We supply end-of-line equipment to food and household-goods packers, who still stack cartons by hand.
They need a palletizing robot arm with a vacuum carton gripper, for use in a fenced cell.

1. Rated load 130 kg at the tool flange, gripper included. Reach 3210 mm from the column's axis to the flange's axis.
2. The first gripper lifts single cartons of 600 x 400 mm, up to 18 kg. Customers will fit heavier grippers later, so the flange must follow ISO 9409-1-160-6-M10.
3. It loads 1100 mm square pallets that stand on the floor, centred 1850 mm from the column's axis, to 1700 mm above the floor. Pallets may stand anywhere round it. Cartons stay level throughout, and lie lengthways or crossways.
4. It turns about its column at 115 degrees a second or faster, and returns to a taught point within 1 mm.
5. If power fails, arm and carton stay up. If control fails at full load and speed, something mechanical must stop the arm at the ends of its travel.
6. Indoors, in carton dust, two shifts a day. Body sealed to IP54. Every arm joint can be greased without dismantling.
7. Our control cabinet stands apart. It gives 400 V three-phase and signals through rectangular connectors of sizes 24B and 10B. Air comes at 6 bar in a 10 mm tube.
8. Base and floor fixings lie within 1500 x 1000 mm. The whole machine, gripper included, weighs at most 1800 kg, for the customers' cranes.
9. 300 a year, at a factory cost of 30,000 euros or less without the cabinet.

The designer's answer:

**What 130 kg at 3.2 m asks for**

1. *Load cases.* Stretched out, the loaded machine has its centre of gravity about 0.75 m from the column, by estimated masses. A floor plate within the allowed width reaches 0.5 m at most, so the machine must be anchored. Turning, the stretched arm has an inertia of about 3000 kg m². Reaching 130°/s (2.27 rad/s) in 0.7 s takes 3000 x 2.27 / 0.7 = 9.7 kN m.

**Keeping cartons level without a motor at the wrist**

2. *Level by linkage.* A driven wrist joint would hold 130 x 9.81 x 0.3 = 383 N m of overhang, and add a motor, reducer and cable at the far end. Instead, a levelling link runs from the turret to a bell crank at the elbow, and a rod runs from there to the wrist. These two parallelograms keep the flange level in every position. The cost aim settles it: three castings and their pins replace a servo axis. Four driven axes remain: column, lower arm, forearm and flange.

3. *Forearm motor at the shoulder.* A motor and reducer at the elbow would weigh 117 kg and load the lower arm's drive with 117 x 9.81 x 1.25 = 1.4 kN m. A 510 mm crank and a drive link let that motor stay on the turret.

4. *Arm lengths.* The lower arm is 1250 mm and the forearm 1400 mm. Crank and lower arm stay 25° to 155° apart, because the link's force grows as 1/sin: 3.1 kN m / (0.51 m x sin 25°) = 14 kN already. At 155° the forearm lies 24° below the lower arm's line, and the reach is 320 + 2592 + 300 = 3212 mm.

**Two shoulder drives that carry everything**

5. *Torque.* About 390 kg hangs at the elbow, and the lower arm weighs about 140 kg. Axis 2 therefore holds (390 x 1.25 + 140 x 0.5) x 9.81 = 5.5 kN m. Axis 3 holds (190 x 1.4 + 100 x 0.5) x 9.81 = 3.1 kN m. A 48 N m servo through 185 to 1 gives 48 x 185 x 0.8 = 7.1 kN m, and the reducer is rated 7.0. That carries the arm without a spring balancer. Both axes use the same set, and axis 1 the same motor, which serves the cost. At 110°/s the motors turn 3392 rpm, of 3500 allowed.

6. *Joining drive to arm.* Fourteen M16 screws on a 190 mm circle grip with 14 x 130 kN x 0.15 x 0.095 m = 26 kN m, against a peak of 17.5. A shaft and a spherical roller bearing tie the hubs of lower arm and crank together, so neither hangs from its reducer alone.

**Turning all round with the cables inside**

7. *Hollow column.* Power, signals and air rise through an 82 mm bore, so the motor stands off the axis. A pinion meshing directly with the centre gear would sit 127.5 mm out, and the 220 mm square motor would cover part of the cable tube's mouth. An idler moves it out to 225 mm. In all the ratio is 29 x 82 / 20 = 119 to 1: 2576 rpm at 130°/s, and 11 kN m at peak.

8. *A stop for a full turn.* A fixed block takes up angle itself, so it can't allow ±180°. A peg under the turret instead pushes a swinging dog from one buffer to the other, and stops at ±184°. The peg is soft S355: in a full-speed overrun it bends before the castings break, and it can be renewed on the standing robot.

9. *Stops of the arm.* Polyurethane buffers are met 1° past the limits of the lower arm, the rising forearm and the elbow. The worst case, forward with full load, brings an estimated 2.8 kJ to two buffers rated 1.6 kJ each. That holds only with the drive's torque off: left pushing at its peak, it adds up to 17.5 x 0.4 x 80 / 222 = 2.5 kJ, too much for the two.

**Joints without play**

10. *Bearings.* Seven link eyes turn on pairs of 40 mm taper roller bearings, and elbow and wrist on 45 mm ones. Plain bushes cost less, but their wear would show at the flange. Each pair is preloaded and sealed, and each eye and prong has its own grease nipple.

**Iron, aluminium and 300 sets a year**

11. *Castings.* Base, turret, arms, crank and links are sand-cast ductile iron. Weldments would need many cut plates, jigs and hand welding for every set. Patterns and cores spread over 300 sets, and give hollow arms that also carry the cables. Die casting tools of this size wouldn't pay. The wrist body is cast aluminium A356, because each kilogram there costs the two shoulder drives 26 N m.

12. *Forearm.* It is a box 150 mm wide with 8 mm walls. Turned shoulders and a steel bush take the bearing clamp loads, so its long cast faces need no milling.

**A gripper much weaker than the arm**

13. *Cups.* Six 85 mm cups cover 565 x 285 mm, inside the carton. Cups of 60 mm hold 95 N each, so by their area these hold 95 x (85 / 60)² = 190 N each, and 1140 N in all. With a safety factor of 2 and friction of 0.5, an 18 kg carton allows (570 / 18 - 9.81) x 0.5 = 10.9 m/s² sideways; with 60 mm cups it would be 3. Leakage grows with the area too, so the ejector draws 380 l/min instead of 190. A cut plate on slotted rails lets customers move the cup bars.

14. *Flange drive.* A 130 kg load of 0.8 x 0.58 m has 10.6 kg m². Reaching 400°/s in 0.2 s takes 370 N m, and the drive gives 640 rated.

**Bought**

- Servo motors with brakes and absolute encoders, cycloidal reducers, bearings, seals and buffers.
- Cups, ejector with check valve, sensor, connectors and conduit.

**Lines**

- The harness is gripped on the turret and in the base's connector box, with a loop between them that takes the twist.
- Four lines run inside the arms, held by combs under the window covers, and cross elbow and wrist in free bows.
- From the wrist, a conduit on a swivelling arm leads to the gripper.

**Making**

- Castings: sand cast, stress relieved (the aluminium is aged), machined, painted. Bearing seats that share an axis are ground in line.
- Pins, shafts and caps: turned from 42CrMo4 or C45; running seats ground.
- Axis 1 gears: hobbed and case hardened, flanks left unground.
- Plates, window covers and brackets: laser or flame cut, bent where needed.

**Assembly and service**

1. Fit idler, axis 1 reducer and base under the turret; stand them on the floor plate.
2. Fit stop peg, buffers and axis 1 motor; pin on the levelling link.
3. Join lower arm and crank, hoist them between the cheeks, and push in both shoulder reducers from outside.
4. Draw the arm lines through the forearm, then hang it and the bell crank; pin on the links.
5. Hang the bench-built wrist, snap the lines into their combs and close the windows, then fit rod, hose post and gripper.
6. Fit connector panel and box lid, grease, then set each axis to zero with its mastering pin.

**Check against the brief**

- Load 130 kg: met for the drives' holding torque, 5.5 of 7.0 kN m; castings and reducer bearings are to be tested under load.
- Two shifts a day: not shown. Motor heating, bearing life and the castings' fatigue have to be worked out for the buyer's cycle.
- Reach: met, 3212 mm.
- Cartons of 18 kg: met by calculation, at no more than 10.9 m/s² sideways.
- Flange: met, six M10 on 160 mm.
- Pallet height: met for cartons up to 0.25 m high. Over carton centres 1.5 to 2.2 m out, the cups rise to at least 2003 mm, so such a carton passes 53 mm over a finished stack. One of 0.3 m would have 3 mm, which lean and sag can use up. The buyer has yet to name the tallest carton. They also reach down to the pallet's deck.
- All round, level, both ways: met, but for an estimated lean of 0.4°, to be measured. With this gripper the flange turns 225°, and a carton needs 180°.
- Column speed: met by the arm, 130°/s, and by calculation with the heaviest cartons. At 2.2 m out, 10.9 m/s² sideways allows √(10.9 / 2.2) = 2.23 rad/s, or 128°/s; 60 mm cups would allow only 67°/s. At 115°/s the turn itself takes 8.9 m/s², which leaves 6 for speeding up and braking. Whether the ejector keeps up with the cartons' leakage is to be tested.
- Return within 1 mm: to be tested. Backlash in the axis 1 gears alone is 0.5 / 102.5 / 29 x 3210 = 0.54 mm in total; the reducers' lost motion has to be added.
- Power failure: met for the arm, as each shoulder brake holds 90 x 185 = 16.7 kN m, against 5.5 at most. Missed for the carton, which can drop: the check valve keeps the vacuum only as long as leakage through the carton allows. The ejector's suction valve therefore opens without current, and draws on while there is air. It still needs an air receiver that lasts until the carton is taken down. The receiver's size has to be worked out from the ejector's air use and from that time, and then tested.
- Mechanical stops: missed at the flange, on the forearm's way down, and at the arm's buffers if the drives push on; to be tested on the column. The arm's buffers must be enlarged for the drives' peak torque. The flange has no stop; only the controller keeps it from winding up the conduit. One must be added between wrist and flange at the ends of the gripper's 225°. Its buffers and lugs have to be worked out for the load's 0.5 x 10.6 x 6.98² = 258 J at full speed, the rotor's share and the drive's peak of 1.9 kN m. The forearm has no downward buffer of its own; with the lower arm below 37°, only the floor stops it, through the tool. At the forearm's limit, 117° down, the flange would be at most 920 + 1250 x sin 37° - 1400 x sin 117° - 335 = 90 mm up, and the gripper is 154 mm deep. A buffer between crank and turret must be added, worked out for full load, fall and drive. An unbraked crash may dent stop lugs and turret, and calls for inspection.
- IP54: to be tested. The lower arm's hollow is open at its mouth and hub; whether it counts as body is to be asked.
- Greasing: met at the pivots, with eleven nipples, at the reducers, and at the support bearing between the shoulder hubs. One sealed for life couldn't be regreased, so this one takes grease through its outer ring, from a nipple on the crank.
- Supplies: met for 400 V, signals and air. The buyer must still say whether the cabinet also gives 24 V for brakes and gripper, and 5 V for the encoders.
- Footprint: met, about 1320 x 840 mm with the sockets.
- Mass: met by estimate. The pieces sum to about 1600 kg, above my own budget of 1390; to be weighed.
- Cost: not shown; prices at 300 a year have to be summed against the 30,000 euros. Linkage levelling, three equal motors, unground gears and sand castings serve it.

Other trade-offs: the loaded flange leans by an estimated 0.4° at the top back corner. With the forearm more than 94° down, the hose arm can touch the arms, so the controller bars that corner.

The model below lacks the flange's stop, the forearm's downward buffer, the larger arm buffers and the air receiver. It can't be released before all are in.

design.py (build123d, millimetres) builds the pieces and their assembly, and ends with product, the parts list, where each made piece names the folder of its shop programs. Its other words: bodies: what moves as one, the first standing still; joins: how the copies of a body hold; joints: a tree, each at 0 in the pose drawn; stops: copies that meet at the end of a range; loops: pins that close a linkage; couples: gears, screws, belts and cables; followers: pushed along until they touch; cables: drawn only; order: each copy with the way it comes from, and how far; show: about six seconds of the product at work; stands: false if it is held, hung or bolted down; mounted: what a wall, door or bench holds; pushed: stays until it is moved on; carries: the load of its use; yearly: how many are made in a year; spec: the ratings, loads, sizes and flows of such a product; drives: what moves each axis; tools: tool points with their payload; unit: two parts of one bought reducer or screw. Part 1 of 6:

FILE: design.py
"""Four-axis parallelogram palletizing robot, 130 kg, 3210 mm reach, with a vacuum carton gripper."""
import functools
import math

from build123d import *


# Links are built flat: x along the link, y across it, z along its pivots toward the near side.
# An outline runs anticlockwise: (x, y, r) is a corner rounded by r, (x, y, r, ROUND) a circle that it wraps.
# Patterns have R3 fillets where bosses meet walls; iron is stress relieved and A356 aged to T6 before machining
ROUND = True
DRAFT = 1.2
POCKET_DRAFT = 2.5
LEAD_IN, RING_LEAD = 0.5, (3, 30)  # an O-ring's lead-in: length, angle
EDGE_BREAK, FLAME_BREAK = 0.5, 1  # chamfers on cut edges that a hand meets
SEAL_LEAD, INPUT_LEAD = (2, 3.5), (2.5, 9)  # cones that open a seal's lip, on pivot parts and on a reducer's input: rise, length
PILOT_PLAY = 0.03  # H7 seats centre each motor on its reducer within 0.05
PITCH = {3: 0.5, 4: 0.7, 5: 0.8, 6: 1.0, 8: 1.25, 10: 1.5, 12: 1.75, 16: 2.0, 20: 2.5, 24: 3.0}
CLEARANCE = {3: 3.4, 4: 4.5, 5: 5.5, 6: 6.6, 8: 9.0, 10: 11.0, 12: 13.5, 16: 17.5, 20: 22.0}
HEAD = {3: 5.5, 4: 7, 5: 8.5, 6: 10, 8: 13, 10: 16, 12: 18, 16: 24, 20: 30}
KEY = {3: 2.5, 4: 3, 5: 4, 6: 5, 8: 6, 10: 8, 12: 10, 16: 14, 20: 17}

# Skeleton
SHOULDER_OUT, SHOULDER_UP = 320, 920
LOWER_ARM, FOREARM, CRANK = 1250, 1400, 510
TAIL_RISE = 1  # the tail's pin lies this many degrees off the forearm's line
REAR_ARM, REAR_ANGLE = 360, 158  # bell crank, repeated by the turret's lug
FRONT_ARM, FRONT_ANGLE = 385, 40  # bell crank, repeated by the wrist's horn
WRIST_OUT, WRIST_DROP = 300, 335

TURN, LOWER_ANGLE, FORE_ANGLE, GRIP_ANGLE = 61, 83, -31, 18
TURN_RANGE, LOWER_RANGE, FORE_RANGE, FLANGE_RANGE = (-180, 180), (-5, 131), (-117, 17), (-360, 360)

# Planes across the arm
DRIVE_Z, LEVEL_Z = -40, -208  # middles of the drive link, and of levelling link and rod
HUB_Z = 180  # output faces of the shoulder reducers
CHEEK_IN, CHEEK_OUT, CHEEK_RING = 273, 330, 248

# Link eye: two taper roller bearings 32008 back to back between seals
EYE_HALF, EYE_BORE, EYE_RIB, EYE_RIB_HALF = 30, 68, 60, 3
PIN_D, LAND_D, EYE_BEARING_T, EYE_SEAL_T = 40, 50, 19, 7
LUG_FACE, LUG_GAP, LUG_OUT = 33, 36, 71  # from the eye's middle
PIN_SEAT, LUG_RECESS, LUG_RECESS_R, LUG_T, LUG_THREAD = 13, 20, 32, 48, 24
FORK_WASHER, WASHER_SPIGOT, WASHER_SEAT = (56, 8), (39.8, 5), (58, 3)  # diameter and height; the crank's seat is milled into its recess's floor
# Fork screws are tightened to 130 N m, eye and shaft end screws to 100: each clamps its cones with 45 kN, which is 135 MPa on the spacer.
EYE_SWING, TAIL_SWING = 72, 85  # room that an eye needs in its fork

# Elbow and wrist pivots: a shaft pressed into the forearm, whose shoulders carry the collars of two taper roller bearings 30209
# No cast face of the forearm lies in a bearing stack: a set screw in a groove places each shaft, and a bush takes the clamp of the tail's pin.
SHAFT_D, SHAFT_HALF, JOURNAL_D, COLLAR_D, CAST_CLEAR = 50, 80, 45, 60, 3
SHAFT_GROOVE, SHAFT_SCREW, SHAFT_SCREW_ANGLES = (46, 12.2), (12, 45), (240, 280)  # diameter and width; thread and length; at elbow and wrist
PRONG_IN, PRONG_OUT, PRONG_PAD, PRONG_PAD_R = 84, 125, 128, 72
PIVOT_BORE, PIVOT_STEP, PIVOT_BEARING_T = 85, 97, 20.75
LARGE_SEAL_T, SEAL_SHOULDER_D = 8, 70  # each prong's seal lies against a shoulder
CAP_D, CAP_T, CAP_PCD, CAP_SCREWS, CAP_THREAD, CAP_RECESS = 136, 8, 110, 4, 20, 4

# Every eye and prong has a nipple
# In an eye the grease enters between the cups and leaves under the seals, whose lips point outward.
# In a prong it enters between seal and cup, and leaves by a relief valve in the cap, or under the seal cap's lip.
PIVOT_WAY, EYE_PORT_ANGLE, PRONG_PORT_Z, BELL_PORT_R = 4, 110, 100, 65

# Floor plate and base
PLATE_T, PLATE_FRONT, PLATE_BACK, PLATE_HALF, ANCHOR_HOLE = 25.4, 720, -580, 420, 24
PLATE_ANCHORS = [(x, y) for x in (-530, 670) for y in (-370, 0, 370) if (x, y) != (-530, 0)]
BASE_TOP, BASE_DECK, BASE_WALL, BASE_NECK_R, BASE_SKIRT_R = 215, 28, 11, 268, 385
FOOT_T, FOOT_HALF, FOOT_WIDE = 32, 390, 170
FOOT_BOLTS = [(sx * a, sy * b) for sx in (1, -1) for sy in (1, -1) for a, b in ((355, 285), (285, 355))]  # eight M20
FOOT_DOWEL, FOOT_DOWELS = 16, [(350, -350), (-350, 350)]
BOX_BACK, BOX_HALF, BOX_TOP = -560, 262, 185
LID_X, LID_L, LID_W, LID_T = -477, 150, 440, 3.04
LID_SCREWS = [(x, y) for x in (-63, 63) for y in (-205, -70, 70, 205)]
PANEL_Z, PANEL_W, PANEL_H, PANEL_T = 104, 476, 142, 4.76
PANEL_SCREWS = [(x, y) for x in (-225, -75, 75, 225) for y in (-58, 58)]
LID_OUTLINE, LID_OPENING, PANEL_OUTLINE, PANEL_OPENING = (LID_L - 4, LID_W - 4, 8), (LID_L - 48, LID_W - 60, 12), (PANEL_W, PANEL_H, 8), (PANEL_W - 52, PANEL_H - 48, 12)  # length, width, corner
FOAM_T, FOAM_GAP, TAPE_W, GASKET_SPACER = 4.5, 3, 12, (6.4, 10, 3)  # foam is squeezed by a third, and the screws clamp on spacers
BASE_EARTH_X, BASE_EARTH_Z, EARTH_SPOT, EARTH_SINK = -450, 70, 18, 1  # the earth screw's head lies on a spot face

# Axis 1 stop: the peg carries a dog from one buffer to the other, and is stopped 4 degrees past either end of the range
# The buffers hold the drive's peak torque. In an overrun at full speed the soft peg bends, takes up 8 kJ, and is renewed on the standing robot:
# its head drops out of a shallow socket, clear of the base. The buffers are slit, and spring sideways off their pins.
DOG_R, DOG_SEAT, DOG_SWING = 309, 200, 58
DOG_T, DOG_HUB_R, DOG_BORE, DOG_BARB, DOG_TIP = 50.8, 38, 45, (84, 27, 5), (108, 0, 8)
DOG_FLANK, DOG_BUFFER = (72, 43), (45, 65, 51.5)  # the hollow that takes peg or buffer: distance, angle; the buffer: bore, outside, length
DOG_STUD, DOG_PAD_TOP, DOG_SINK, DOG_BOSS_R = 42, 197, 50, 29

# Axis 1: hollow cycloidal reducer, driven through a small pinion, an idler and a centre gear at 6.7 m/s
WAIST_SEAT, WAIST_TOP, WAIST_SPIGOT, WAIST_SPIGOT_H = 310, 375, 470, 25
WAIST_CASE_PCD, WAIST_CASE_BOLTS, WAIST_CARRIER_PCD, WAIST_CARRIER_BOLTS = 510, 16, 330, 12
WAIST_PILOT, PILOT_H = 260, 6
WAIST_PLAY = 0.15  # of the large spigot, beside its diamond pin: it takes at most 0.06 of the idler's backlash
MODULE, PINION_TEETH, IDLER_TEETH, GEAR_TEETH, GEAR_LOW, GEAR_FACE = 2.5, 20, 39, 82, 384, 26
IDLER_CENTRES, GEAR_CENTRES = MODULE * (GEAR_TEETH + IDLER_TEETH) / 2, MODULE * (GEAR_TEETH + 2 * IDLER_TEETH + PINION_TEETH) / 2
WAIST_MOTOR_ANGLE, WAIST_MOTOR_Z = 231, 555
TUBE_D, TUBE_BORE, TUBE_FOOT, TUBE_STEP, TUBE_TOP, TUBE_LAND, TUBE_LEAD, TUBE_MOUTH = 100, 82, 166, 416, 533, 95, (2.5, 9), 2  # the lead-ins: rise, length
TUBE_SEAL_D, TUBE_SEAL_T, TUBE_SEAL_Z = 120, 12, 523
BOSS_R, BOSS_LOW, BOSS_TOP = 76, 160, 536  # round the tube's two ends

# Grease goes in on one side of each reducer and out on the other. On axis 1 it rises from a nipple in the base to a level plug above the gears
GREASE_WAY, GREASE_RING = 12, (18, 2.5)
INLET_R, INLET_ANGLE, INLET_FACE, INLET_Z, LEVEL_ANGLE, GREASE_LEVEL = 178, 150, 272, 205, 150, 436
HUB_PORT_ANGLE, HUB_PORT_Z, WRIST_PORT_R = 90, 163, 29

# Mastering: after a change of motor or cell, each axis is jogged until a pin passes both its holes, or lies on its datum
ZERO_PIN, WAIST_ZERO, WRIST_ZERO, ZERO_BOSS_R = 12, (296, 105), (133, 90), 15  # radius and angle; axis 1: ring to base; axis 4: deck, against a pin in the flange's rim
ZERO_HOLE_D, ZERO_DEEP, CRANK_ZERO_R, CRANK_ZERO_ANGLE = 20, 20, 271, 150  # axis 2: onto the lifting eye's seat; axis 3: levelling lug to crank

# Harness: entry plates grip it on the turret and in the connector box, and combs under the window covers hold the four arm lines
# Between the plates 1.4 m hang through the tube and lie in a loop under the deck, so that axis 1 twists them 130 degrees a metre.
HARNESS = {"power 1": (16, 0, -28), "power 2": (16, 22, -17), "power 3": (16, 22, 17), "power 4": (11, -6, -8), "gripper": (8, -8, 10), "air": (10, -26, 16),
           "encoder 1": (8, -20, -24), "encoder 2": (8, 19, 0), "encoder 3": (8, 5, 16), "encoder 4": (8, -28, -6)}  # diameter, and place in the tube
ARM_LINES = {"power 4": 102, "encoder 4": 84, "gripper": 66, "air": 48}  # from the cover
ENTRY_W, ENTRY_T, ENTRY_THREAD, ENTRY_SCREWS = 116, 12, 10, [(x, y) for x in (-40, 40) for y in (-50, 50)]
BULKHEAD_X, BULKHEAD_Z, LOOP_OUT, LOOP_R, LOOP_Z = -380, 104, 230, 75, 72
COMB_X, COMB_L, COMB_W, COMB_T, COMB_SCREWS, COMB_THREAD = -37, 120, 36, 12, (-10, 10), 16
# Line plates grip the arm lines on a nose at each of the forearm's pivots. A nose looks into the middle of its joint's swing, so the lines bend in free air
NOSE_R, NOSE_W, NOSE_HALF, ELBOW_NOSE, WRIST_NOSE = 80, 56, 58, -62, 54
NOSE_WAY, NOSE_WAY_HALF, NOSE_RUN = [(49, -12, 8), (100, -12, 8), (100, 14, 8), (59, 14, 20), (32, 75, 8), (14, 67, 8)], 38, [(14, 92), (55, 0), (94, 0), (118, 0), (150, 0)]  # from the pivot, x through the nose
LINE_PLATE, LINE_SCREWS = (112, 44, 6), [(-48, 0), (48, 0)]
MOUTH, MOUTH_AT, GUARD_T, GUARD_RIM = (216, 116, 40), 136, 4, 12  # in the lower arm's throat, lined by an edge guard

# Turret
WAIST_FLANGE_R, WAIST_FLANGE_TOP, SKIRT_WALL = 285, 347, 6
DRAIN_ANGLE, DRAIN_Z = 263, 358
RING_R, RING_TOP, NECK_R, NECK_TOP, TURRET_WALL = 315, 385, 275, 516, 12
TABLE_LOW, TABLE_FRONT, TABLE_RIM = 480, 488, 600
CHEEK_R, CHEEK_BACK = 256, 52
LUG_WEB_Z, LUG_FOOT = (-282, -257), -312  # of the lug that holds the levelling link, which runs down into the far heel
CHEEK_PORT, CHEEK_PORT_L, CHEEK_PORT_H = (-25, -360), 84, 56  # from the shoulder
HEEL, HEEL_TOP, HEEL_BLEND = [(-56, 244, 8), (84, 232, 10), (84, 321, 6), (40, 321, 30), (-20, 284, 30)], 622, 100  # in plan: it ties a cheek's foot to the neck
HEEL_POCKET, HEEL_POCKET_TOP = (44, 28, 60, 292), 528  # length, width, place: cored against shrinkage under the far heel, where lug and ribs meet
# Heels and ribs keep the casting, of grade 500-7, to 110 MPa at full reach, 140 at rated torque, and under its yield at peak torque.
RIB_T, GUSSET_IN, GUSSET_TOP, ROOF_RIB_X, ROOF_RIB_LOW = 16, 170, 700, 102, 448
KNEE = [(215, -36, 8), (CHEEK_IN + 16, -36, 0), (CHEEK_IN + 16, 110, 5), (260, 14, 50), (180, 3, 8)]  # across, and up from the tray's rim: it blends the front wall into a cheek
KNEE_X, KNEE_T, KNEE_LEAN = 484, 20, 13  # it leans with the cheek's front rim
TRAY_WINDOW = (150, 130, 50, 356, 222)  # length, width, corner, place
PEDESTAL, MOTOR_POCKET_R, PINION_BOSS_R, PINION_BOSS_LOW, IDLER_POST_R = (156, 220, 60), 90, 59, 432, 28  # under motor 1
EYE_BOLT_X, EYE_BOLT_Z, EYE_BOLT_Y, EYE_SEAT_FROM = 185, 245, 300, 60
PEG_R, PEG_SEAT, PEG_L, PEG_D = 375, 378, 165, 56
PEG_HEAD_D, PEG_HEAD_T, PEG_PCD, PEG_SCREWS, PEG_SPOT = 100, 24, 76, 6, 22  # the screws take 60 kN each when the peg bends
PEG_BOSS_R, PEG_BOSS_TOP, PEG_CUP_R, PEG_CUP_LOW, PEG_DRIFT = 66, 466, 53, 428, 40  # a drift goes through the cup's floor
HEEL_BOSS, HEEL_BOSS_R = (5, -299, 514), 16

# Stops of axes 2 and 3: polyurethane buffers, met 1 degree past the range, and rated at 40% of their height
# With 130 kg at full speed, rotor and fall included, axis 2 brings 2.8 kJ forward (two arm buffers, 3.2 kJ) and 2.5 kJ backward (back buffer, 3.1 kJ).
# Axis 3 brings 1.7 kJ rising or opening (a crank buffer each, 2.5 kJ) and 1.9 kJ closing (block buffer, 2.4 kJ).
# Forward, the levelling link comes down over the far reducer's stepped output, which leaves the buffers their whole stroke.
ARM_BUFFER, BACK_BUFFER, CRANK_BUFFER, BUFFER_STUD = (100, 80), (125, 100), (125, 80), 18  # diameter and height
OVERRUN, OPENING = 1, (25, 155)  # the last: between lower arm and crank
FORWARD_STRIKE, FORWARD_ROWS = (222, -207), (75, -27)  # on the lower arm's front
CRANK_STRIKE, CRANK_STRIKE_SLOPE = (296, 139, -100), -14  # on the crank's underside
OPENING_STRIKE, CRANK_LUG_ANGLE = (227, 0, -142), 155  # on a lug behind the crank's hub, which meets a buffer on the lower arm

# Axes 2 and 3: cycloidal reducers, put in from outside under the motor covers
REDUCER_D, REDUCER_BODY, REDUCER_CARRIER, REDUCER_SEAT, REDUCER_FLANGE = 430, 360, 300, 278, 25
REDUCER_PCD, REDUCER_BOLTS = 400, 16
OUTPUT_PCD, OUTPUT_BOLTS, OUTPUT_PILOT, OUTPUT_THREAD, HUB_PAD_R, HUB_PAD_T = 190, 14, 100, 28, 150, 41
OUTPUT_D, OUTPUT_STEP = 222, 238  # outside the case the output steps down, across the levelling link's plane
DOWEL_D, DOWEL_DEEP = 10, 14
# Beside a spigot or a round dowel, a diamond pin sets the angle. Its lands lie across the line between the two, and leave their distance free by 0.25 each way, or 0.4 on the feet.
DIAMOND_PIN, FOOT_DIAMOND_PIN, DIAMOND_LAND, DIAMOND_PLAY = (DOWEL_D, DOWEL_DEEP, 11), (FOOT_DOWEL, 25, 24), 2, 0.12  # diameter, and lengths of shank and head
COVER_RING_R, COVER_RING_Z, MOTOR_Z, COVER_SEAL_Z, COVER_SINK, REDUCER_REAR = 168, 342, 352, 324, 15, 350
COVER_STEP_R, COVER_STEP_Z = 128, 347  # round the motor's seat
COVER_WASHER, COVER_COUNTERBORE, CASE_SLEEVE = (20, 2), 21, (13, 20, 12)  # the washer is captive; both are hardened
SUPPORT_D, SUPPORT_OD, SUPPORT_T, SUPPORT_FLOAT = 55, 100, 31, 1.5  # sealed spherical roller bearing in the crank, free to slide on the lower arm's shaft
SUPPORT_SEAT, SUPPORT_FLANGE, SUPPORT_FLANGE_D, SUPPORT_PCD, SUPPORT_PILOT, CRANK_HUB_IN = -80, 13, 130, 100, 50, -97
SUPPORT_PORT_ANGLE, SUPPORT_RIB = 100, (90, 28, 6, 105)  # its grease comes from the crank's rim through a rib: length, width, corner, place

# Servo motors: flange, spigot, bolt circle, bolt, shaft, shaft length, body length, encoder cap, its height
BIG_SERVO = (220, 200, 235, 12, 42, 110, 300, 124, 50)
WRIST_SERVO = (176, 114.3, 200, 12, 35, 70, 220, 106, 56)

# Lower arm
ARM_WALL, ARM_EDGE, ARM_PARTING, ARM_HUB_R, ELBOW_R = 10, 18, 20, 185, 96
ARM_OUTLINE = [(0, 0, ARM_HUB_R, ROUND), (230, -210, 700), (620, -200, 3000), (950, -164, 2000), (LOWER_ARM, 0, ELBOW_R, ROUND), (880, 68, 3000), (225, 16, 110)]
ARM_PLAN = [(-250, -75, 0), (340, -75, 600), (1000, -PRONG_OUT, 900), (1400, -PRONG_OUT, 0), (1400, PRONG_OUT, 0), (1130, PRONG_OUT, 500), (880, 138, 600), (320, 125, 600), (-250, 125, 0)]
THROAT_FOOT, THROAT_ANGLE, THROAT_WALL = (897, -153), 57, 12  # the wall between the prongs
PRONG_POCKET, PRONG_POCKET_Z = [(926, -137, 10), (1170, -83, 14), (1170, 58, 14), (1047, 49, 14)], 108  # cored into their inner faces; an even rim feeds the throat
ARM_WINDOW, WINDOW_L, WINDOW_W = (640, -72), 150, 84  # core print under a cover on the far side
BLOCK_AT, BLOCK_SLOPE, BLOCK_SEAT_T = (462, 45), 9, 25  # the buffer on its back, whose steel face meets both lugs of the crank's fork
BLOCK_L, BLOCK_W, BLOCK_H, BLOCK_FOOT, BLOCK_FOOT_T, BLOCK_FACE_T = 100, 150, 80, 160, 6, 12
BLOCK_SCREWS = [(x, y) for x in (-66, 66) for y in (-55, 55)]
HUB_SLOT, HUB_SLOT_Z = (96, 244), (-38, 66)  # the harness swings between these angles
LOBE, LOBE_R, LOBE_Z, ZERO_HOLE, LOBE_ZERO_DEEP = (182, -52), 112, 141, (266, -52), 16
STOP_LUG_ANGLE, BACK_STRIKE, STOP_LUG_T, PADDLE_W, STRIKE_T = 135, (298, 0, 112), 46, 108, 18
ARM_RIB = (20, 50)  # thickness and height: it backs the walls that the buffers press
BLANK_SCREW, ARM_THREADS, DECK_BLANK = (10, 12), [(960, -20), (920, 0)], (120, 55)  # threads for a hose bracket; screws close the first and the last

# Crank and links
FORK_R = 76
CRANK_WEB = [(0, 0, 152, ROUND), (275, -62, 260), (372, -56, 12), (330, 40, 20)]
CRANK_BEAM = [(0, 0, 160, ROUND), (225, -24, 140), (CRANK, 0, FORK_R, ROUND), (262, 150, 400)]
CRANK_POCKET, CRANK_WALL = [(182, 18, 14), (362, -24, 14), (447, 78, 14), (262, 120, 200), (118, 134, 14)], 13  # in the far side
CRANK_PLAN = [(-200, -150, 0), (310, -150, 80), (425, -107, 80), (620, -107, 0), (620, 27, 0), (350, 27, 70), (195, -100, 50), (-200, -100, 0)]
CRANK_WEB_Z, CRANK_PARTING = (-132, -108), -122
DRIVE_BOW, DRIVE_DEPTH, DRIVE_T, DRIVE_EYE_R = 133, 98, 48, 62
DRIVE_SLOTS, DRIVE_SLOT_L, DRIVE_SLOT_W = (-410, -152, 152, 410), 196, 54  # along the bow from its middle
DRIVE_STEP, DRIVE_STEP_H = 530, 3  # where it thickens toward each eye
LEVEL_BOW, LEVEL_DEPTH, LEVEL_T, LEVEL_WEB, LEVEL_FLANGE, LEVEL_EYE_R = 114, 58, 46, 12, 12, 56
ROD_DEPTH, ROD_T, ROD_WEB, ROD_FLANGE, ROD_EYE_R, ROD_NECK, ROD_FLARE = 54, 34, 10, 10, 58, 125, 12
BELL_Z, BELL_T, BELL_WEB, BELL_HUB_Z, BELL_HUB_R, BELL_EYE_R = -156, 40, 10, -169, 62, 53
BELL_RELIEF = 150  # milled, so that it clears the seal cap by 3

# Forearm
FORE_WALL, FORE_EDGE, FORE_HALF, FORE_BOSS, FORE_LOBE_R, FORE_TIP_R, TAIL_R = 8, 14, 75, SHAFT_HALF - CAST_CLEAR, 68, 70, 80
FORE_BELLY = [(-410, -2, 90), (-290, 30, 200), (-110, 30, 50), (0, 0, FORE_LOBE_R, ROUND), (115, 8, 50), (255, 40, 120), (700, -12, 4000), (1260, -60, 600)]
FORE_BACK = [(1290, 92, 500), (830, 148, 4000), (200, 260, 900), (-236, 260, 55), (-292, 190, 60), (-392, 98, 90)]
FORE_PLAN = [(-640, -107, 0), (-385, -107, 80), (-265, -FORE_HALF, 80), (1520, -FORE_HALF, 0), (1520, FORE_HALF, 0), (-290, FORE_HALF, 30), (-400, 24, 40), (-640, 24, 0)]
TAIL_SLOT, TAIL_WINDOW_L, TAIL_SLOT_W = (-378, 66), 82, 48  # from its rear end
TAIL_POCKET_X, TAIL_POCKET_L, TAIL_POCKET_DEEP = -210, 132, 10
FORE_WINDOWS, POUR_HOLE, POUR_HOLE_D = [(430, 116), (880, 58)], (473, 116), 50  # under covers on the far side
USER_HOLES = {12: [(235, 179), (235, 124), (1034, 72), (1034, 17)], 8: [(-102, 132), (-37, 132), (433, 152), (433, 97)]}
USER_BOSS = 1.5  # diameters of thread behind each

# Wrist
WRIST_R, DECK_R, DECK_TOP, DECK_LOW = 92, 162, -141, -196
DECK_GROOVE, HORN_SLOT = (118, 148, -160), (60, 20, -15)  # cored against shrinkage: radii and roof; length, width, place
HORN_R, HORN_HALF, POST_X, POST_Z, POST_SEAT = 53, 38, 292, -132, 306
HORN_BLEND = [(128, -20, 8), (100, 44, 40)]  # the horn's lower edge sweeps into the far cheek
HORN_RIB_FOOT = [(33, 96, 16), (118, -22, 14, ROUND), (94, 50, 45)]  # its rib spreads over that cheek, clear of the cap
POST_FOOT_L, POST_FOOT_W, POST_SCREWS = 116, 80, [(x, y) for x in (-47, 47) for y in (-28, 28)]
WRIST_REDUCER_D, WRIST_REDUCER_LOW, WRIST_REDUCER_PCD, WRIST_REDUCER_BOLTS, WRIST_SPIGOT, WRIST_SPIGOT_H = 224, -278, 200, 8, 160, 14
ADAPTER_TOP, ADAPTER_D, ADAPTER_PCD, ADAPTER_PILOT = -66, 140, 116, 84
ADAPTER_T, ADAPTER_SINK, ADAPTER_SEAL, ADAPTER_BORE, ADAPTER_THREAD, WRIST_SEAT = 18, 25, -104, 58, 22, DECK_LOW - 2
ADAPTER_GROOVE, ADAPTER_PORT_Z = (64, 68, 2.4), -122  # radii and depth
FLANGE_D, FLANGE_SEAT, FLANGE_SKIRT, FLANGE_PCD, FLANGE_BOLTS, FLANGE_PILOT, FLANGE_BORE, FLANGE_SINK = 240, -300, -281, 124, 8, 90, 70, 12
TOOL_PCD, TOOL_BOLTS, TOOL_BORE, TOOL_BORE_H, TOOL_THREAD = 160, 6, 100, 8, 20  # ISO 9409-1-160-6-M10
TOOL_DOWELS = [(0, TOOL_PCD / 2), (0, -TOOL_PCD / 2)]

# Thread depths and spot faces
LID_THREAD, PANEL_THREAD, WAIST_THREAD, MOTOR_THREAD, IDLER_THREAD, EYE_THREAD, SUPPORT_THREAD, BLOCK_THREAD, POST_THREAD, WRIST_THREAD, PORT_THREAD = 12, 10, 26, 25, 24, 42, 20, 16, 18, 26, 10
FOOT_SPOT, CARRIER_SPOT, NIPPLE_SPOT = 40, 28, 18

# Gears of axis 1, which run under grease
BACKLASH, PINION_LOW, PINION_FACE, PINION_HUB, HOB_RUN_OUT, KEY_W, KEY_H, KEY_L = 0.25, 383, 28, 67, 22, 12, 8, 63
PINION_NECK, PINION_SINK, KEY_RELIEF = 42, (25, 17), (51, 6)  # the screw's counterbore and the keyway's run-out: diameter, length
SHAFT_SHOULDER = 10  # of the servos, below the flange
PINION_BEARING, PINION_BEARING_Z = (60, 95, 18), 436  # ball bearing 6012, tight on the pinion and free in the turret
IDLER_BEARING, IDLER_LOW, IDLER_FACE, IDLER_SEAT, IDLER_PILOT = (30, 62, 23.8), 381, 32, 410, 23  # double-row ball bearing 3206
IDLER_HEAD, IDLER_RIB = (38, 5), 54
CIRCLIP_T, CIRCLIP_GROOVE = 2, (65, 2.15)  # DIN 472, 62 x 2
SLEEVE_D, SLEEVE_BORE, GEAR_PCD, GEAR_BOLTS = 172, 128, 150, 6
GEAR_BORE, GEAR_BEARING_D, GEAR_BEARING_T, RETAINER_T = 118, 125, 13, 3.04  # ball bearing 61820, clamped in the gear and free on the tube
GEAR_TOP = GEAR_LOW + GEAR_FACE

# Fits and small pivot parts
SLIP, PRESS, TIGHT, KEY_PLAY = 0.02, 0.02, 0.04, 0.05
EYE_SEAT, PIVOT_SEAT, SUPPORT_BORE, GEAR_SEAT, TUBE_SEAT = EYE_BORE - TIGHT, PIVOT_BORE - TIGHT, SUPPORT_OD - PRESS, GEAR_BEARING_D - PRESS, TUBE_D - TIGHT
EYE_HEAD_D, EYE_HEAD_T, EYE_HEAD_RECESS, END_CAP_RECESS = 80, 7, 16, 12
SPACER_D = 47

# Hose post and conduit
POST_D, POST_WALL, POST_L, POST_PLATE_T = 76.2, 3.2, 343, 9.53
HOSE_D, HOSE_OUT, HOSE_DROP_OUT = 46, 74, 350  # where it rises and falls, from the post
GUIDE_W, GUIDE_H, GUIDE_BACK, GUIDE_SCREWS = 72, 31, 18, [(-5, 0), (28, 0)]
GUIDE_BACK_W = 32  # a guide narrows toward its back, which passes the lower arm when the elbow is folded
GUIDE_BORE, BUSH_L, SWIVEL_BORE, SWIVEL_SWING, SWIVEL_HEEL = 55, 50, 55.4, 120, 51  # the hose arm swivels on the upper bush, to the near side only
SWIVEL_WASHER, GUIDE_SPACER = (56, 72, 1.5), (8.4, 16, 10)
BRACKET_T, BRACKET_BEND = 6.35, 11
TAB_FROM, TAB_ROOT, TAB_TO, TAB_H, TAB_CLAMP_Z = 248, 310, 394, 66, -28
CLAMP_W, CLAMP_H, CLAMP_OUT, CLAMP_SCREWS = 78, 20, 29, 62

# Gripper: x along its long rails, z = 0 at the tool face
GRIP_L, GRIP_W, GRIP_T, RAIL = 800, 580, 9.53, 40
RAIL_SLOT, RAIL_LIP, RAIL_ROOM, RAIL_DEEP, RAIL_CORE = 8.2, 4.3, 20, 12.2, 6.8
RAIL_Y, RAIL_X, CROSS_RAIL_L = (GRIP_W - RAIL) / 2, (GRIP_L - RAIL) / 2, GRIP_W - 2 * RAIL - 1
GRIP_SCREWS = [(x, y) for x in (-340, 60, 340) for y in (-RAIL_Y, RAIL_Y)] + [(x, y) for x in (-RAIL_X, RAIL_X) for y in (-160, 160)]
GRIP_WINDOWS = [(-250, -120, 190, 200), (0, 190, 240, 90), (0, -190, 240, 90), (250, 160, 190, 140), (250, -30, 84, 44)]  # x, y, length, width
CUP_X, CUP_Y, CUP_D, CUP_H, BAR_W = (-240, 0, 240), 100, 85, 49, 50
STEM_L, STEM_HEX, STEM_THREAD, STEM_STUD, STEM_BORE = 46, 24, 20, 21, 6
STEM_ROOT, STEM_RELIEF, STEM_PORTS = 17.6, 3, (9, 12)
G14, G18 = (13.16, 1.337), (9.73, 0.907)  # ISO 228 pipe threads: diameter, pitch
JUNCTION, JUNCTION_SIZE, JUNCTION_SCREWS = (-250, 135), (190, 170, 88), [(x, y) for x in (-75, 75) for y in (-65, 65)]
EJECTOR, EJECTOR_SCREWS = (250, -30), [(x, y) for x in (-55, 55) for y in (-34, 34)]
STAND_X, STAND_W, STAND_FOOT, STAND_H, STAND_CLAMPS = 180, 84, 90, 165, (52, 148)
STAND_SCREWS = [(-22, 68), (22, 68)]
AMPLIFIER_Y, AMPLIFIER_SIZE, AMPLIFIER_SCREW, CONDUIT_TIE = 85, (100, 32, 20), 30, (-354, -244)  # the tie passes a hole in the plate
SENSOR_D, SENSOR_UP, SENSOR_DOWN, SENSOR_NUT = 18, 20, 26, (24, 4)  # the sensor looks down from the middle cup bar, amid the cups

# Connector panel and battery board
POWER_SOCKET, SIGNAL_SOCKET = (-140, 112, 36), (-12, 65, 36)  # x, cut-out length and width; sizes 24B and 10B, with screws at 130 x 32 and 83 x 32
AIR_INLET, EARTH_STUD, AIR_INLET_D, LOCK_WASHER = (58, 18), (58, -24), 20, (6.4, 11, 0.7)
BOARD_AT, BOARD_L, BOARD_W, BOARD_T, STANDOFF_L, STANDOFF_D = (148, 0), 112, 76, 1.6, 12, 4.2
BOARD_HOLES = [(x, y) for x in (-51, 51) for y in (-33, 33)]
ENCODER_HEADERS, TRUNK_HEADER = [(x, -26) for x in (-33, -11, 11, 33)], (28, -4)
BOARD_CELL, CELL_PEG, CELL_PEGS = (-26, 22), 2.64, [(2.75, 6), (49.23, -6)]  # an AA holder's plus pin, and its pegs from there
COVER_T = 1.9


LOW, HIGH = (Align.CENTER, Align.CENTER, Align.MIN), (Align.CENTER, Align.CENTER, Align.MAX)


def polar(radius, angle):
    return Vector(radius * math.cos(math.radians(angle)), radius * math.sin(math.radians(angle)))


def flat(point):
    return point.X, point.Y


def ring(pcd, count, start=0.0):
    """Points on a bolt circle."""
    return [flat(polar(pcd / 2, start + 360 * k / count)) for k in range(count)]


def side(at, angle=0.0, z=0.0):
    """The place of a link that lies in the arm's plane, with its pivot at (out, up)."""
    along = polar(1, angle)
    return Plane((at.X, -z, at.Y), (along.X, 0, along.Y), (0, -1, 0)).location


def facing(z, way=1, x=0.0, y=0.0):
    """A face at height z that looks up (1) or down (-1); x stays x."""
    return Pos(x, y, z) * Rot(0 if way > 0 else 180, 0, 0)


def radial(radius, angle, z):
    """A place on a round body that looks outward."""
    return Rot(0, 0, angle) * Pos(radius, 0, z) * Rot(0, 90, 0)


SHOULDER = Vector(SHOULDER_OUT, SHOULDER_UP)
ELBOW = SHOULDER + polar(LOWER_ARM, LOWER_ANGLE)
WRIST = ELBOW + polar(FOREARM, FORE_ANGLE)
TAIL = polar(CRANK, 180 - TAIL_RISE)
CRANK_ANGLE = FORE_ANGLE + 180 - TAIL_RISE
REAR, FRONT = polar(REAR_ARM, REAR_ANGLE), polar(FRONT_ARM, FRONT_ANGLE)
WAIST_MOTOR, IDLER_AT = polar(GEAR_CENTRES, WAIST_MOTOR_ANGLE), polar(IDLER_CENTRES, WAIST_MOTOR_ANGLE)
LUG_Z = LEVEL_Z + LUG_FACE  # faces of the bell crank and horn that the levelling eyes lie on


def outline(nodes):
    """A face of lines and arcs round the nodes."""
    centres = [Vector(n[0], n[1]) for n in nodes]
    wraps = [n[2] if len(n) > 3 else 0 for n in nodes]
    lines = []
    for k, a in enumerate(centres):
        b, ra, rb = centres[(k + 1) % len(nodes)], wraps[k], wraps[(k + 1) % len(nodes)]
        heading = math.degrees(math.atan2((b - a).Y, (b - a).X) - math.asin((rb - ra) / (b - a).length))
        lines.append([a + polar(ra, heading - 90), b + polar(rb, heading - 90), heading])
    arcs = []
    for k, node in enumerate(nodes):
        before, after = lines[k - 1], lines[k]
        if node[2] and not wraps[k]:
            back = node[2] * math.tan(math.radians(abs((after[2] - before[2] + 180) % 360 - 180) / 2))
            before[1], after[0] = before[1] - polar(back, before[2]), after[0] + polar(back, after[2])
        arcs.append([Edge.make_tangent_arc(before[1], polar(1, before[2]), after[0])] if node[2] else [])
    return Face(Wire([edge for arc, line in zip(arcs, lines) for edge in (*arc, Edge.make_line(line[0], line[1]))]))


def inset(face, wall):
    return Face(face.outer_wire().offset_2d(-wall))


def oblong(length, width, corner, x=0.0, y=0.0):
    return outline([(x + sx * length / 2, y + sy * width / 2, corner) for sx, sy in ((-1, -1), (1, -1), (1, 1), (-1, 1))])


def oval(length, width, x=0.0, y=0.0):
    return outline([(x + way * (length - width) / 2, y, width / 2, ROUND) for way in (-1, 1)])


def tapered(face, start, end, draft=DRAFT, edge=0.0):
    """A face drawn from height start to end with draft, its far rim rounded."""
    up, high = Pos(0, 0, start) * (face if face.normal_at().Z > 0 else -face), (0, 0, abs(end - start))
    solid = Solid.extrude_taper(up, high, draft) if draft else Solid.extrude(up, high)
    with BuildPart() as drawn:
        add(solid if end > start else solid.mirror(Plane.XY.offset(start)))
        if edge:
            fillet(drawn.faces().sort_by(Axis.Z)[-1 if end > start else 0].edges(), edge)
    return drawn.part


def slab(face, low, high, parting=None, edge=0.0, draft=DRAFT):
    """A cast body between two heights, drafted both ways from its parting."""
    parting = (low + high) / 2 if parting is None else parting
    with BuildPart() as body:
        add(tapered(face, parting, high, draft, edge))
        add(tapered(face, parting, low, draft, edge))
    return body.part


def sculpted(face, plan, parting, edge):
    """A drafted body of that outline, cut to its plan, with rounded edges."""
    reach = plan.bounding_box()
    with BuildPart() as body:
        add(slab(face, reach.min.Y - 5, reach.max.Y + 5, parting))
        extrude(Plane.XZ * plan, 400, both=True, mode=Mode.INTERSECT)
        flanks = [f for f in body.faces() if abs(f.normal_at().Z) > 0.5]
        rims = [e for f in flanks for e in f.edges()]
        fillet([e for e in rims if sum(e.is_same(o) for o in rims) == 1], edge)
    return body.part


def pad(radius, root, top, x=0.0, y=0.0, draft=3.0):
    """A round cast pad that rises from root to top."""
    high = abs(top - root)
    return facing(root, top - root, x, y) * (Solid.make_cone(radius, radius - high * math.tan(math.radians(draft)), high) if draft else Solid.make_cylinder(radius, high))


def turned(nodes):
    """A body of revolution about z; nodes are (radius, z) or (radius, z, corner)."""
    return Solid.revolve(Plane.XZ * outline([(*n, 0)[:3] for n in nodes]), 360, Axis.Z)


def bore(d, depth, lead=LEAD_IN):
    """A flat-bottomed bore with a lead-in, down from each location."""
    add(turned([(0, -depth), (d / 2, -depth), *([(d / 2, -lead)] if lead else []), (d / 2 + lead, 0), (0, 0)]), mode=Mode.SUBTRACT)


def ring_lead(d):
    """The mouth of a bore that an O-ring enters."""
    long, wide = RING_LEAD[0], RING_LEAD[0] * math.tan(math.radians(RING_LEAD[1]))
    add(turned([(0, -long), (d / 2, -long), (d / 2 + wide, 0), (0, 0)]), mode=Mode.SUBTRACT)


def tap_drill(d, pitch=None):
    return round(d - (pitch or PITCH[d]) + 0.01, 1)


def drill_depth(d, depth, pitch=None):
    return math.ceil(depth + 2 * (pitch or PITCH[d]))


def tapped(d, depth, pitch=None):
    """A thread of that depth, with its drilled hole and point below, down from each location."""
    core, deep = tap_drill(d, pitch) / 2, drill_depth(d, depth, pitch)
    add(turned([(0, -deep - 0.36 * core), (core, -deep), (core, -depth), (d / 2, -depth), (d / 2, 0), (0, 0)]), mode=Mode.SUBTRACT)


def grease_port(depth, sunk=0):
    """A drilled way with the thread of a nipple or plug, down from each location, which may lie sunk in a curved face."""
    with Locations((0, 0, sunk)):
        tapped(10, PORT_THREAD + sunk, 1)
        bore(tap_drill(10, 1), depth + sunk, 0)


def grease_ways(places, depth):
    """A nipple's thread, and the small way from it to a pivot's bearings."""
    with Locations(*places):
        tapped(10, PORT_THREAD, 1)
        bore(PIVOT_WAY, depth, 0)


def eye_ports(length, radius):
    """The nipples' places on both eyes of a link, and the depth of their ways."""
    return [radial(radius, EYE_PORT_ANGLE, 0), Pos(length, 0) * radial(radius, 180 - EYE_PORT_ANGLE, 0)], radius - EYE_RIB / 2 + 1


def prong_ports(x, radius, angle, parting):
    """The same on the drafted rims of two prongs."""
    return [Pos(x, 0) * radial(radius + 0.2 - abs(z - parting) * math.tan(math.radians(DRAFT)), angle, z) for z in (PRONG_PORT_Z, -PRONG_PORT_Z)], radius - PIVOT_BORE / 2


def sunk_rim(d):
    return 1.12 * d + 0.2


def countersunk(d, depth):
    """A through hole with the seat of an ISO 10642 head, down from each location."""
    rim, hole = sunk_rim(d), CLEARANCE[d] / 2
    cut(turned([(0, -depth), (hole, -depth), (hole, hole - rim), (rim, 0), (0, 0)]))


def faces_at(body, *places):
    """The flat faces in the plane of each place."""
    return [face for plane in map(Plane, places) for face in body.faces().filter_by(plane) if abs(plane.to_local_coords(face.center()).Z) < 0.01]


def rims(body, *places):
    """The outlines of those faces."""
    return [face.outer_wire() for face in faces_at(body, *places)]


def mouths(body, *places):
    """The outlines of the windows in them, but for round holes."""
    return [wire for face in faces_at(body, *places) for wire in face.inner_wires() if len(wire.edges()) > 1]


def break_edges(wires, size=EDGE_BREAK):
    chamfer([edge for wire in wires for edge in wire.edges()], size)


def cut(shape):
    add(shape, mode=Mode.SUBTRACT)


def bow_radius(bow):
    return (LOWER_ARM ** 2 / 4 + bow ** 2) / (2 * bow)


def bow_point(bow, along):
    """A point on a bowed link's middle line, measured along it from the middle."""
    radius = bow_radius(bow)
    return Vector(LOWER_ARM / 2, bow - radius) + polar(radius, 90 - math.degrees(along / radius))


def bow_slot(bow, along, length, width):
    with BuildSketch() as slot:
        SlotArc(Edge.make_three_point_arc(*(bow_point(bow, along + k * (length - width) / 2) for k in (-1, 0, 1))), width)
    return slot.face()


def bowed(bow, depth, eye, blend):
    """The outline of a bowed link between its two eyes."""
    with BuildSketch() as link:
        SlotArc(Edge.make_three_point_arc((0, 0), (LOWER_ARM / 2, bow), (LOWER_ARM, 0)), depth)
        with Locations((0, 0), (LOWER_ARM, 0)):
            Circle(eye)
        fillet([v for v in link.vertices() if eye / 5 < v.X < LOWER_ARM - eye / 5 and abs(v.Y) > 1], blend)
    return link.face()


def eye_bores(*places):
    """Bearing seats from both faces, with the rib between them that the cups bear on."""
    with Locations(*places):
        Cylinder(EYE_RIB / 2, 2 * EYE_HALF, mode=Mode.SUBTRACT)
        with Locations(facing(EYE_HALF), facing(-EYE_HALF, -1)):
            bore(EYE_SEAT, EYE_HALF - EYE_RIB_HALF)


def lug_bores(*faces):
    """Seat and thread for an eye pin, in from each face."""
    with Locations(*faces):
        bore(PIN_D, PIN_SEAT)
        tapped(12, PIN_SEAT + LUG_THREAD)


def fork_gap(heading, way, swing):
    """Room for the drive link's eye and its shank, which swings as far as heading."""
    back = polar(swing, heading + 90 * way)
    corners = [back + polar(150, heading), back - polar(120, heading), back - polar(120, heading) - polar(190, heading + 90 * way), back + polar(150, heading) - polar(190, heading + 90 * way)]
    with BuildPart() as gap:
        add(slab(outline([(p.X, p.Y, 10) for p in corners[::way]]), DRIVE_Z - LUG_GAP, DRIVE_Z + LUG_GAP, edge=5))
    return gap.part


WASHER_Z = DRIVE_Z + LUG_OUT - LUG_RECESS
CRANK_RECESS = facing(WASHER_Z + WASHER_SEAT[1], 1, CRANK)


def fork_boss(stock=0):
    """Inside the crank's fork: the face that the eye's bearings are drawn against."""
    return pad(LAND_D / 2 - 1, DRIVE_Z + LUG_GAP + 1, DRIVE_Z + LUG_FACE - stock, CRANK)


def fork_recess(at, floor):
    """Cast into the near lug, for the washer and screw that draw the pin."""
    return pad(LUG_RECESS_R, DRIVE_Z + LUG_OUT + 1, floor, at.X, at.Y)


def fork_bores(at, near):
    """In line through both lugs: the seats of the fork pin, or of the bush round its end."""
    with Locations(facing(DRIVE_Z - LUG_OUT, -1, at.X, at.Y)):
        bore(LAND_D, LUG_OUT, 0)
        bore(near, 2 * LUG_OUT, 0)


def prong_bores(x):
    """Seats in line in both prongs of a pivot for bearings and seals, with the seals' shoulders and the caps' threads."""
    with Locations(facing(PRONG_PAD, 1, x), facing(-PRONG_PAD, -1, x)):
        bore(PIVOT_SEAT, PRONG_PAD - PIVOT_STEP + LARGE_SEAL_T)
        bore(SEAL_SHOULDER_D, PRONG_PAD - PRONG_IN + 2, 0)
        with Locations(*ring(CAP_PCD, CAP_SCREWS, 45)):
            tapped(8, CAP_THREAD)


def output_bores():
    """Pilot, threads, dowel hole and grease outlet for a shoulder reducer's carrier, down from the current face."""
    bore(OUTPUT_PILOT, PILOT_H + 2)
    with Locations(*OUTPUT_HOLES):
        tapped(16, OUTPUT_THREAD)
    with Locations((OUTPUT_PCD / 2, 0)):
        bore(DOWEL_D, DOWEL_DEEP, 0)
    with Locations(HUB_PORT):
        bore(GREASE_WAY, HUB_PORT_DEEP, 0)
    with Locations(HUB_DRAIN):
        grease_port(*HUB_DRAIN_DEEP)


def buffer_seat(strike, heading, size):
    """The seat of the buffer that a link's face meets; the face looks along heading, in the link's plane."""
    return Pos(strike) * Rot(0, 0, heading) * Pos(size[1], 0) * Rot(0, -90, 0)


def buffer_pad(size, thick=26):
    """Cast behind a buffer's seat."""
    d = size[0]
    return turned([(0, -thick - 6), (d / 4, -thick - 6, 8), (d / 2 + 2, 12 - thick, 5), (d / 2 + 2, 0), (0, 0)])


def stop_lug(strike, size):
    """A web out from a hub, with the paddle that meets a buffer; the paddle's face looks along y."""
    x, y, z = strike
    root, heel, tip = 120, x - size[0] / 2 + 4, x + size[0] / 2 - 17
    with BuildPart() as lug:
        add(slab(outline([(root, y - 0.7 * (tip - root), 10), (tip - 3, y - STRIKE_T - 4, 8), (tip - 3, y - 2, 8), (root, y - 2, 10)]), z - STOP_LUG_T / 2, z + STOP_LUG_T / 2, edge=5))
        add(slab(oblong(tip - heel, STRIKE_T, 6, (tip + heel) / 2, y - STRIKE_T / 2), z - PADDLE_W / 2, z + PADDLE_W / 2, edge=4))
    return lug.part


OUTPUT_PITCH = 360 / (OUTPUT_BOLTS + 2)  # the diamond pin and the grease way each take a bolt's place

OUTPUT_HOLES = [point for k, point in enumerate(ring(OUTPUT_PCD, OUTPUT_BOLTS + 2)) if k * OUTPUT_PITCH not in (0, HUB_PORT_ANGLE)]
HUB_PORT, HUB_PORT_DEEP = polar(OUTPUT_PCD / 2, HUB_PORT_ANGLE), HUB_Z - HUB_PORT_Z + GREASE_WAY / 2
HUB_DRAIN, HUB_DRAIN_DEEP = radial(HUB_PAD_R - 2, HUB_PORT_ANGLE, HUB_PORT_Z - HUB_Z), (HUB_PAD_R - 2 - OUTPUT_PCD / 2, 7)
# Twelve bolts clamp a shoulder reducer's case through steel sleeves, with 65 kN each; every fourth holds the cover, with 25 kN.
CASE_BOLTS = ring(REDUCER_PCD, REDUCER_BOLTS, 180 / REDUCER_BOLTS)
SLEEVED_BOLTS = [point for k, point in enumerate(CASE_BOLTS) if k % 4]
WINDOW_SCREWS = [(x, y) for x in (-WINDOW_L / 2 + 12, WINDOW_L / 2 - 12) for y in (-WINDOW_W / 2 - 1, WINDOW_W / 2 + 1)]


# ---------------------------------------------------------------- castings; stock is what the foundry adds for machining

DOG = Rot(0, 0, 180) * Pos(DOG_R, 0, DOG_SEAT)
DOG_PINS = [DOG, *(DOG * Pos(polar(DOG_FLANK[0], way * (DOG_SWING + DOG_FLANK[1]))) for way in (1, -1))]  # its pivot, and those of its buffers
INLET, BASE_NIPPLE = polar(INLET_R, INLET_ANGLE), radial(INLET_FACE, INLET_ANGLE, INLET_Z)
BASE_ZERO = Pos(*flat(polar(*WAIST_ZERO)), DOG_SEAT)
BULKHEAD = Plane((BULKHEAD_X, 2 * LOOP_R, BULKHEAD_Z), (0, 0, 1), (1, 0, 0)).location


def dog_pad():
    return outline([(*flat(pin.position), DOG_HUB_R, ROUND) for pin in DOG_PINS])


def base_room():
    """The hollow under the base's deck and in its connector box."""
    with BuildPart() as room:
        add(turned([(0, 0), (BASE_SKIRT_R - BASE_WALL + 4, 0), (BASE_SKIRT_R - BASE_WALL - 4, 150, 60), (BASE_NECK_R - 20, BASE_TOP - BASE_DECK, 60), (0, BASE_TOP - BASE_DECK)]))
        add(tapered(oblong(-BOX_BACK - 220 - 2 * BASE_WALL, 2 * (BOX_HALF - BASE_WALL), 14, (BOX_BACK - 220) / 2 + 3), 0, BOX_TOP - 16, edge=8))
        for angle in range(0, 360, 90):  # ribs from the deck to the feet
            cut(Rot(0, 0, angle + 45) * Pos(0, 6.5, 0) * Solid.extrude(Plane.XZ * outline([(195, 190, 0), (330, PLATE_T + 25, 30), (390, PLATE_T + 25, 0), (390, 190, 0)]), (0, -13, 0)))
        add(pad(WAIST_PILOT / 2 - 4, BASE_TOP - BASE_DECK - 1, BASE_TOP - BASE_DECK + 9, draft=20))
        cut(pad(TUBE_D / 2 + 16, BASE_TOP - BASE_DECK + 10, BOSS_LOW))
        add(turned([(0, BOSS_LOW - 1), (TUBE_BORE / 2 + 8, BOSS_LOW - 1), (TUBE_BORE / 2 + TUBE_MOUTH, TUBE_FOOT - 1), (TUBE_BORE / 2 + TUBE_MOUTH, BASE_TOP - BASE_DECK), (0, BASE_TOP - BASE_DECK)]))
        cut(tapered(dog_pad(), DOG_PAD_TOP - 6, DOG_SEAT - DOG_SINK - 9, 3, 5))
        cut(BULKHEAD * plate(oblong(ENTRY_W + 24, ENTRY_W + 8, 10, 8), BASE_WALL + 3, (TUBE_BORE + 2, [(0, 0)])))
    return room.part


@functools.cache
def base_body(stock=0):
    with BuildPart() as base:
        add(turned([(0, PLATE_T + 3), (BASE_SKIRT_R + 4, PLATE_T + 3), (BASE_SKIRT_R - 4, 162, 70), (BASE_NECK_R, 195, 12), (BASE_NECK_R - 0.5, BASE_TOP - 3, 5), (0, BASE_TOP - 3)]))
        add(tapered(oblong(-BOX_BACK - 200, 2 * BOX_HALF, 20, (BOX_BACK - 200) / 2), PLATE_T + 3, BOX_TOP - 3, edge=6))
        for angle in range(0, 360, 90):
            foot = Rot(0, 0, angle) * oblong(FOOT_WIDE, FOOT_WIDE, 30, FOOT_HALF - FOOT_WIDE / 2, FOOT_HALF - FOOT_WIDE / 2)
            add(tapered(foot, PLATE_T + 3, PLATE_T + FOOT_T, edge=4))
            add(tapered(foot, PLATE_T + 3, PLATE_T - stock, 0))
        add(pad(200, BASE_TOP - 5, BASE_TOP + stock))
        add(tapered(oblong(LID_L, LID_W, 10, LID_X), BOX_TOP - 5, BOX_TOP + stock, 3))
        add(tapered(dog_pad(), BOX_TOP - 6, DOG_PAD_TOP, 3, 3))
        add([pad(DOG_BOSS_R, DOG_PAD_TOP - 1, DOG_SEAT + stock, *flat(pin.position)) for pin in DOG_PINS])
        add(pad(ZERO_BOSS_R, BOX_TOP - 4, DOG_SEAT, *flat(BASE_ZERO.position)))
        add(Rot(0, 0, INLET_ANGLE) * tapered(oblong(INLET_FACE - INLET_R, 30, 5, (INLET_FACE + INLET_R) / 2), BASE_TOP - BASE_DECK + 2, BASE_TOP - 1.5, edge=1))
    return base.part


def base_openings():
    """Under the lid and behind the panel."""
    return [tapered(oblong(*LID_OPENING, LID_X), BOX_TOP - 30, BOX_TOP + 25), PANEL * tapered(oblong(*PANEL_OPENING), -40, 30, 0)]


PANEL = Plane((BOX_BACK + (PANEL_Z - PLATE_T - 3) * math.tan(math.radians(DRAFT)), 0, PANEL_Z), (0, -1, 0), (-math.cos(math.radians(DRAFT)), 0, math.sin(math.radians(DRAFT)))).location
BASE_EARTH = Pos(BASE_EARTH_X, BOX_HALF, PLATE_T + 3) * Rot(DRAFT - 90, 0, 0) * Pos(0, PLATE_T + 3 - BASE_EARTH_Z, -EARTH_SINK)
EARTH_WALL = BASE_WALL + (PLATE_T + 3) * math.tan(math.radians(DRAFT)) - EARTH_SINK


def make_base():
    with BuildPart() as base:
        add(base_body())
        cut(base_room())
        cut(base_openings())
        break_edges(rims(base, facing(BASE_TOP), facing(BOX_TOP), facing(PLATE_T)) + mouths(base, facing(BOX_TOP)))
        with Locations(facing(BASE_TOP)):
            bore(WAIST_PILOT + PILOT_PLAY, PILOT_H + 1)
            with Locations(INLET):
                bore(GREASE_WAY, BASE_TOP - INLET_Z + GREASE_WAY / 2, 0)
            bore(TUBE_SEAT, BASE_TOP - TUBE_FOOT, 0)
            with Locations(*ring(WAIST_CARRIER_PCD, WAIST_CARRIER_BOLTS, 15)):
                bore(CLEARANCE[16], BASE_DECK + 5, 0)
            with Locations((WAIST_CARRIER_PCD / 2, 0)):
                bore(DOWEL_D, DOWEL_DEEP, 0)
        with Locations(facing(BASE_TOP - BASE_DECK - 1, -1)), Locations(*ring(WAIST_CARRIER_PCD, WAIST_CARRIER_BOLTS, 15)):
            bore(CARRIER_SPOT, 3, 0)
        with Locations(facing(PLATE_T + FOOT_T)):
            with Locations(*FOOT_BOLTS):
                bore(CLEARANCE[20], FOOT_T, 0)
                bore(FOOT_SPOT, 2, 0)
            with Locations(*FOOT_DOWELS):
                bore(FOOT_DOWEL, FOOT_T, 0)
        with Locations(facing(BOX_TOP, 1, LID_X)), Locations(*LID_SCREWS):
            tapped(6, LID_THREAD)
        with Locations(PANEL), Locations(*PANEL_SCREWS):
            tapped(6, PANEL_THREAD)
        with Locations(BASE_EARTH):
            Cylinder(EARTH_SPOT / 2, 2 * EARTH_SINK, align=LOW, mode=Mode.SUBTRACT)
            tapped(6, BASE_WALL + 2)
        with Locations(BULKHEAD * facing(0, -1)), Locations(*ENTRY_SCREWS):
            tapped(5, ENTRY_THREAD)
        with Locations(*DOG_PINS):
            bore(DOG_STUD, DOG_SINK + 1)
        with Locations(BASE_NIPPLE):
            grease_port(INLET_FACE - INLET_R)
        with Locations(BASE_ZERO):
            bore(ZERO_PIN, DOWEL_DEEP, 0)
    return base.part


def turret_room():
    """The grease room over the axis 1 reducer; the bosses of pinion and idler hang from its roof."""
    roof, wall, seat = NECK_TOP - TURRET_WALL, NECK_R - TURRET_WALL, PINION_BEARING[1] / 2
    with BuildPart() as room:
        add(turned([(0, WAIST_SEAT - 10), (WAIST_SPIGOT / 2 - 4, WAIST_SEAT - 10), (WAIST_SPIGOT / 2 - 4, WAIST_FLANGE_TOP, 5), (wall, WAIST_FLANGE_TOP, 5), (wall, roof, 14), (0, roof)]))
        add(Pos(WAIST_MOTOR) * Rot(0, 0, WAIST_MOTOR_ANGLE) * slab(inset(oblong(*PEDESTAL), 10), RING_TOP + 26, roof - 6, edge=6, draft=0))
        cut(tapered(outline([(*flat(WAIST_MOTOR), PINION_BOSS_R, ROUND), (*flat(IDLER_AT), IDLER_POST_R + 3, ROUND)]), roof + 1, PINION_BOSS_LOW, 0, 2))
        cut(pad(IDLER_POST_R, RING_TOP + 25, roof, *flat(polar(NECK_R + 17, WAIST_MOTOR_ANGLE)), 0))
        cut(Pos(IDLER_AT) * turned([(0, IDLER_SEAT), (19, IDLER_SEAT), (19, IDLER_SEAT + 7, 2), (IDLER_POST_R, IDLER_SEAT + 11, 3), (IDLER_POST_R, roof), (0, roof)]))
        cut(rib(Plane.YZ.offset(ROOF_RIB_X), [(-NECK_R, roof + 6), (-NECK_R, roof - 20), (0, ROOF_RIB_LOW, 200), (120, ROOF_RIB_LOW, 200), (NECK_R, roof - 30), (NECK_R, roof + 6)]))
        add(Pos(WAIST_MOTOR) * turned([(0, PINION_BOSS_LOW - 1), (seat - 3, PINION_BOSS_LOW - 1), (seat - 3, PINION_BEARING_Z + 16), (seat + 3, PINION_BEARING_Z + 30), (seat + 3, NECK_TOP, 5),
                                       (MOTOR_POCKET_R, NECK_TOP, 8), (MOTOR_POCKET_R, WAIST_MOTOR_Z + 10), (0, WAIST_MOTOR_Z + 10)]))
    return room.part


# Two buffers stop the lower arm forward and one backward; the fourth stops the crank when the forearm rises.
STOP_SEATS = [*(side(SHOULDER, LOWER_RANGE[0] - OVERRUN) * buffer_seat((*FORWARD_STRIKE, z), -90, ARM_BUFFER) for z in FORWARD_ROWS),
              side(SHOULDER, LOWER_RANGE[1] + OVERRUN + STOP_LUG_ANGLE) * buffer_seat(BACK_STRIKE, 90, BACK_BUFFER),
              side(SHOULDER, FORE_RANGE[1] + OVERRUN + 180 - TAIL_RISE) * buffer_seat(CRANK_STRIKE, 90 + CRANK_STRIKE_SLOPE, CRANK_BUFFER)]


def rib(plane, corners, thick=RIB_T):
    """A cast rib about a plane."""
    return plane.location * slab(outline([(*corner, 8)[:3] for corner in corners]), -thick / 2, thick / 2, edge=4, draft=0)
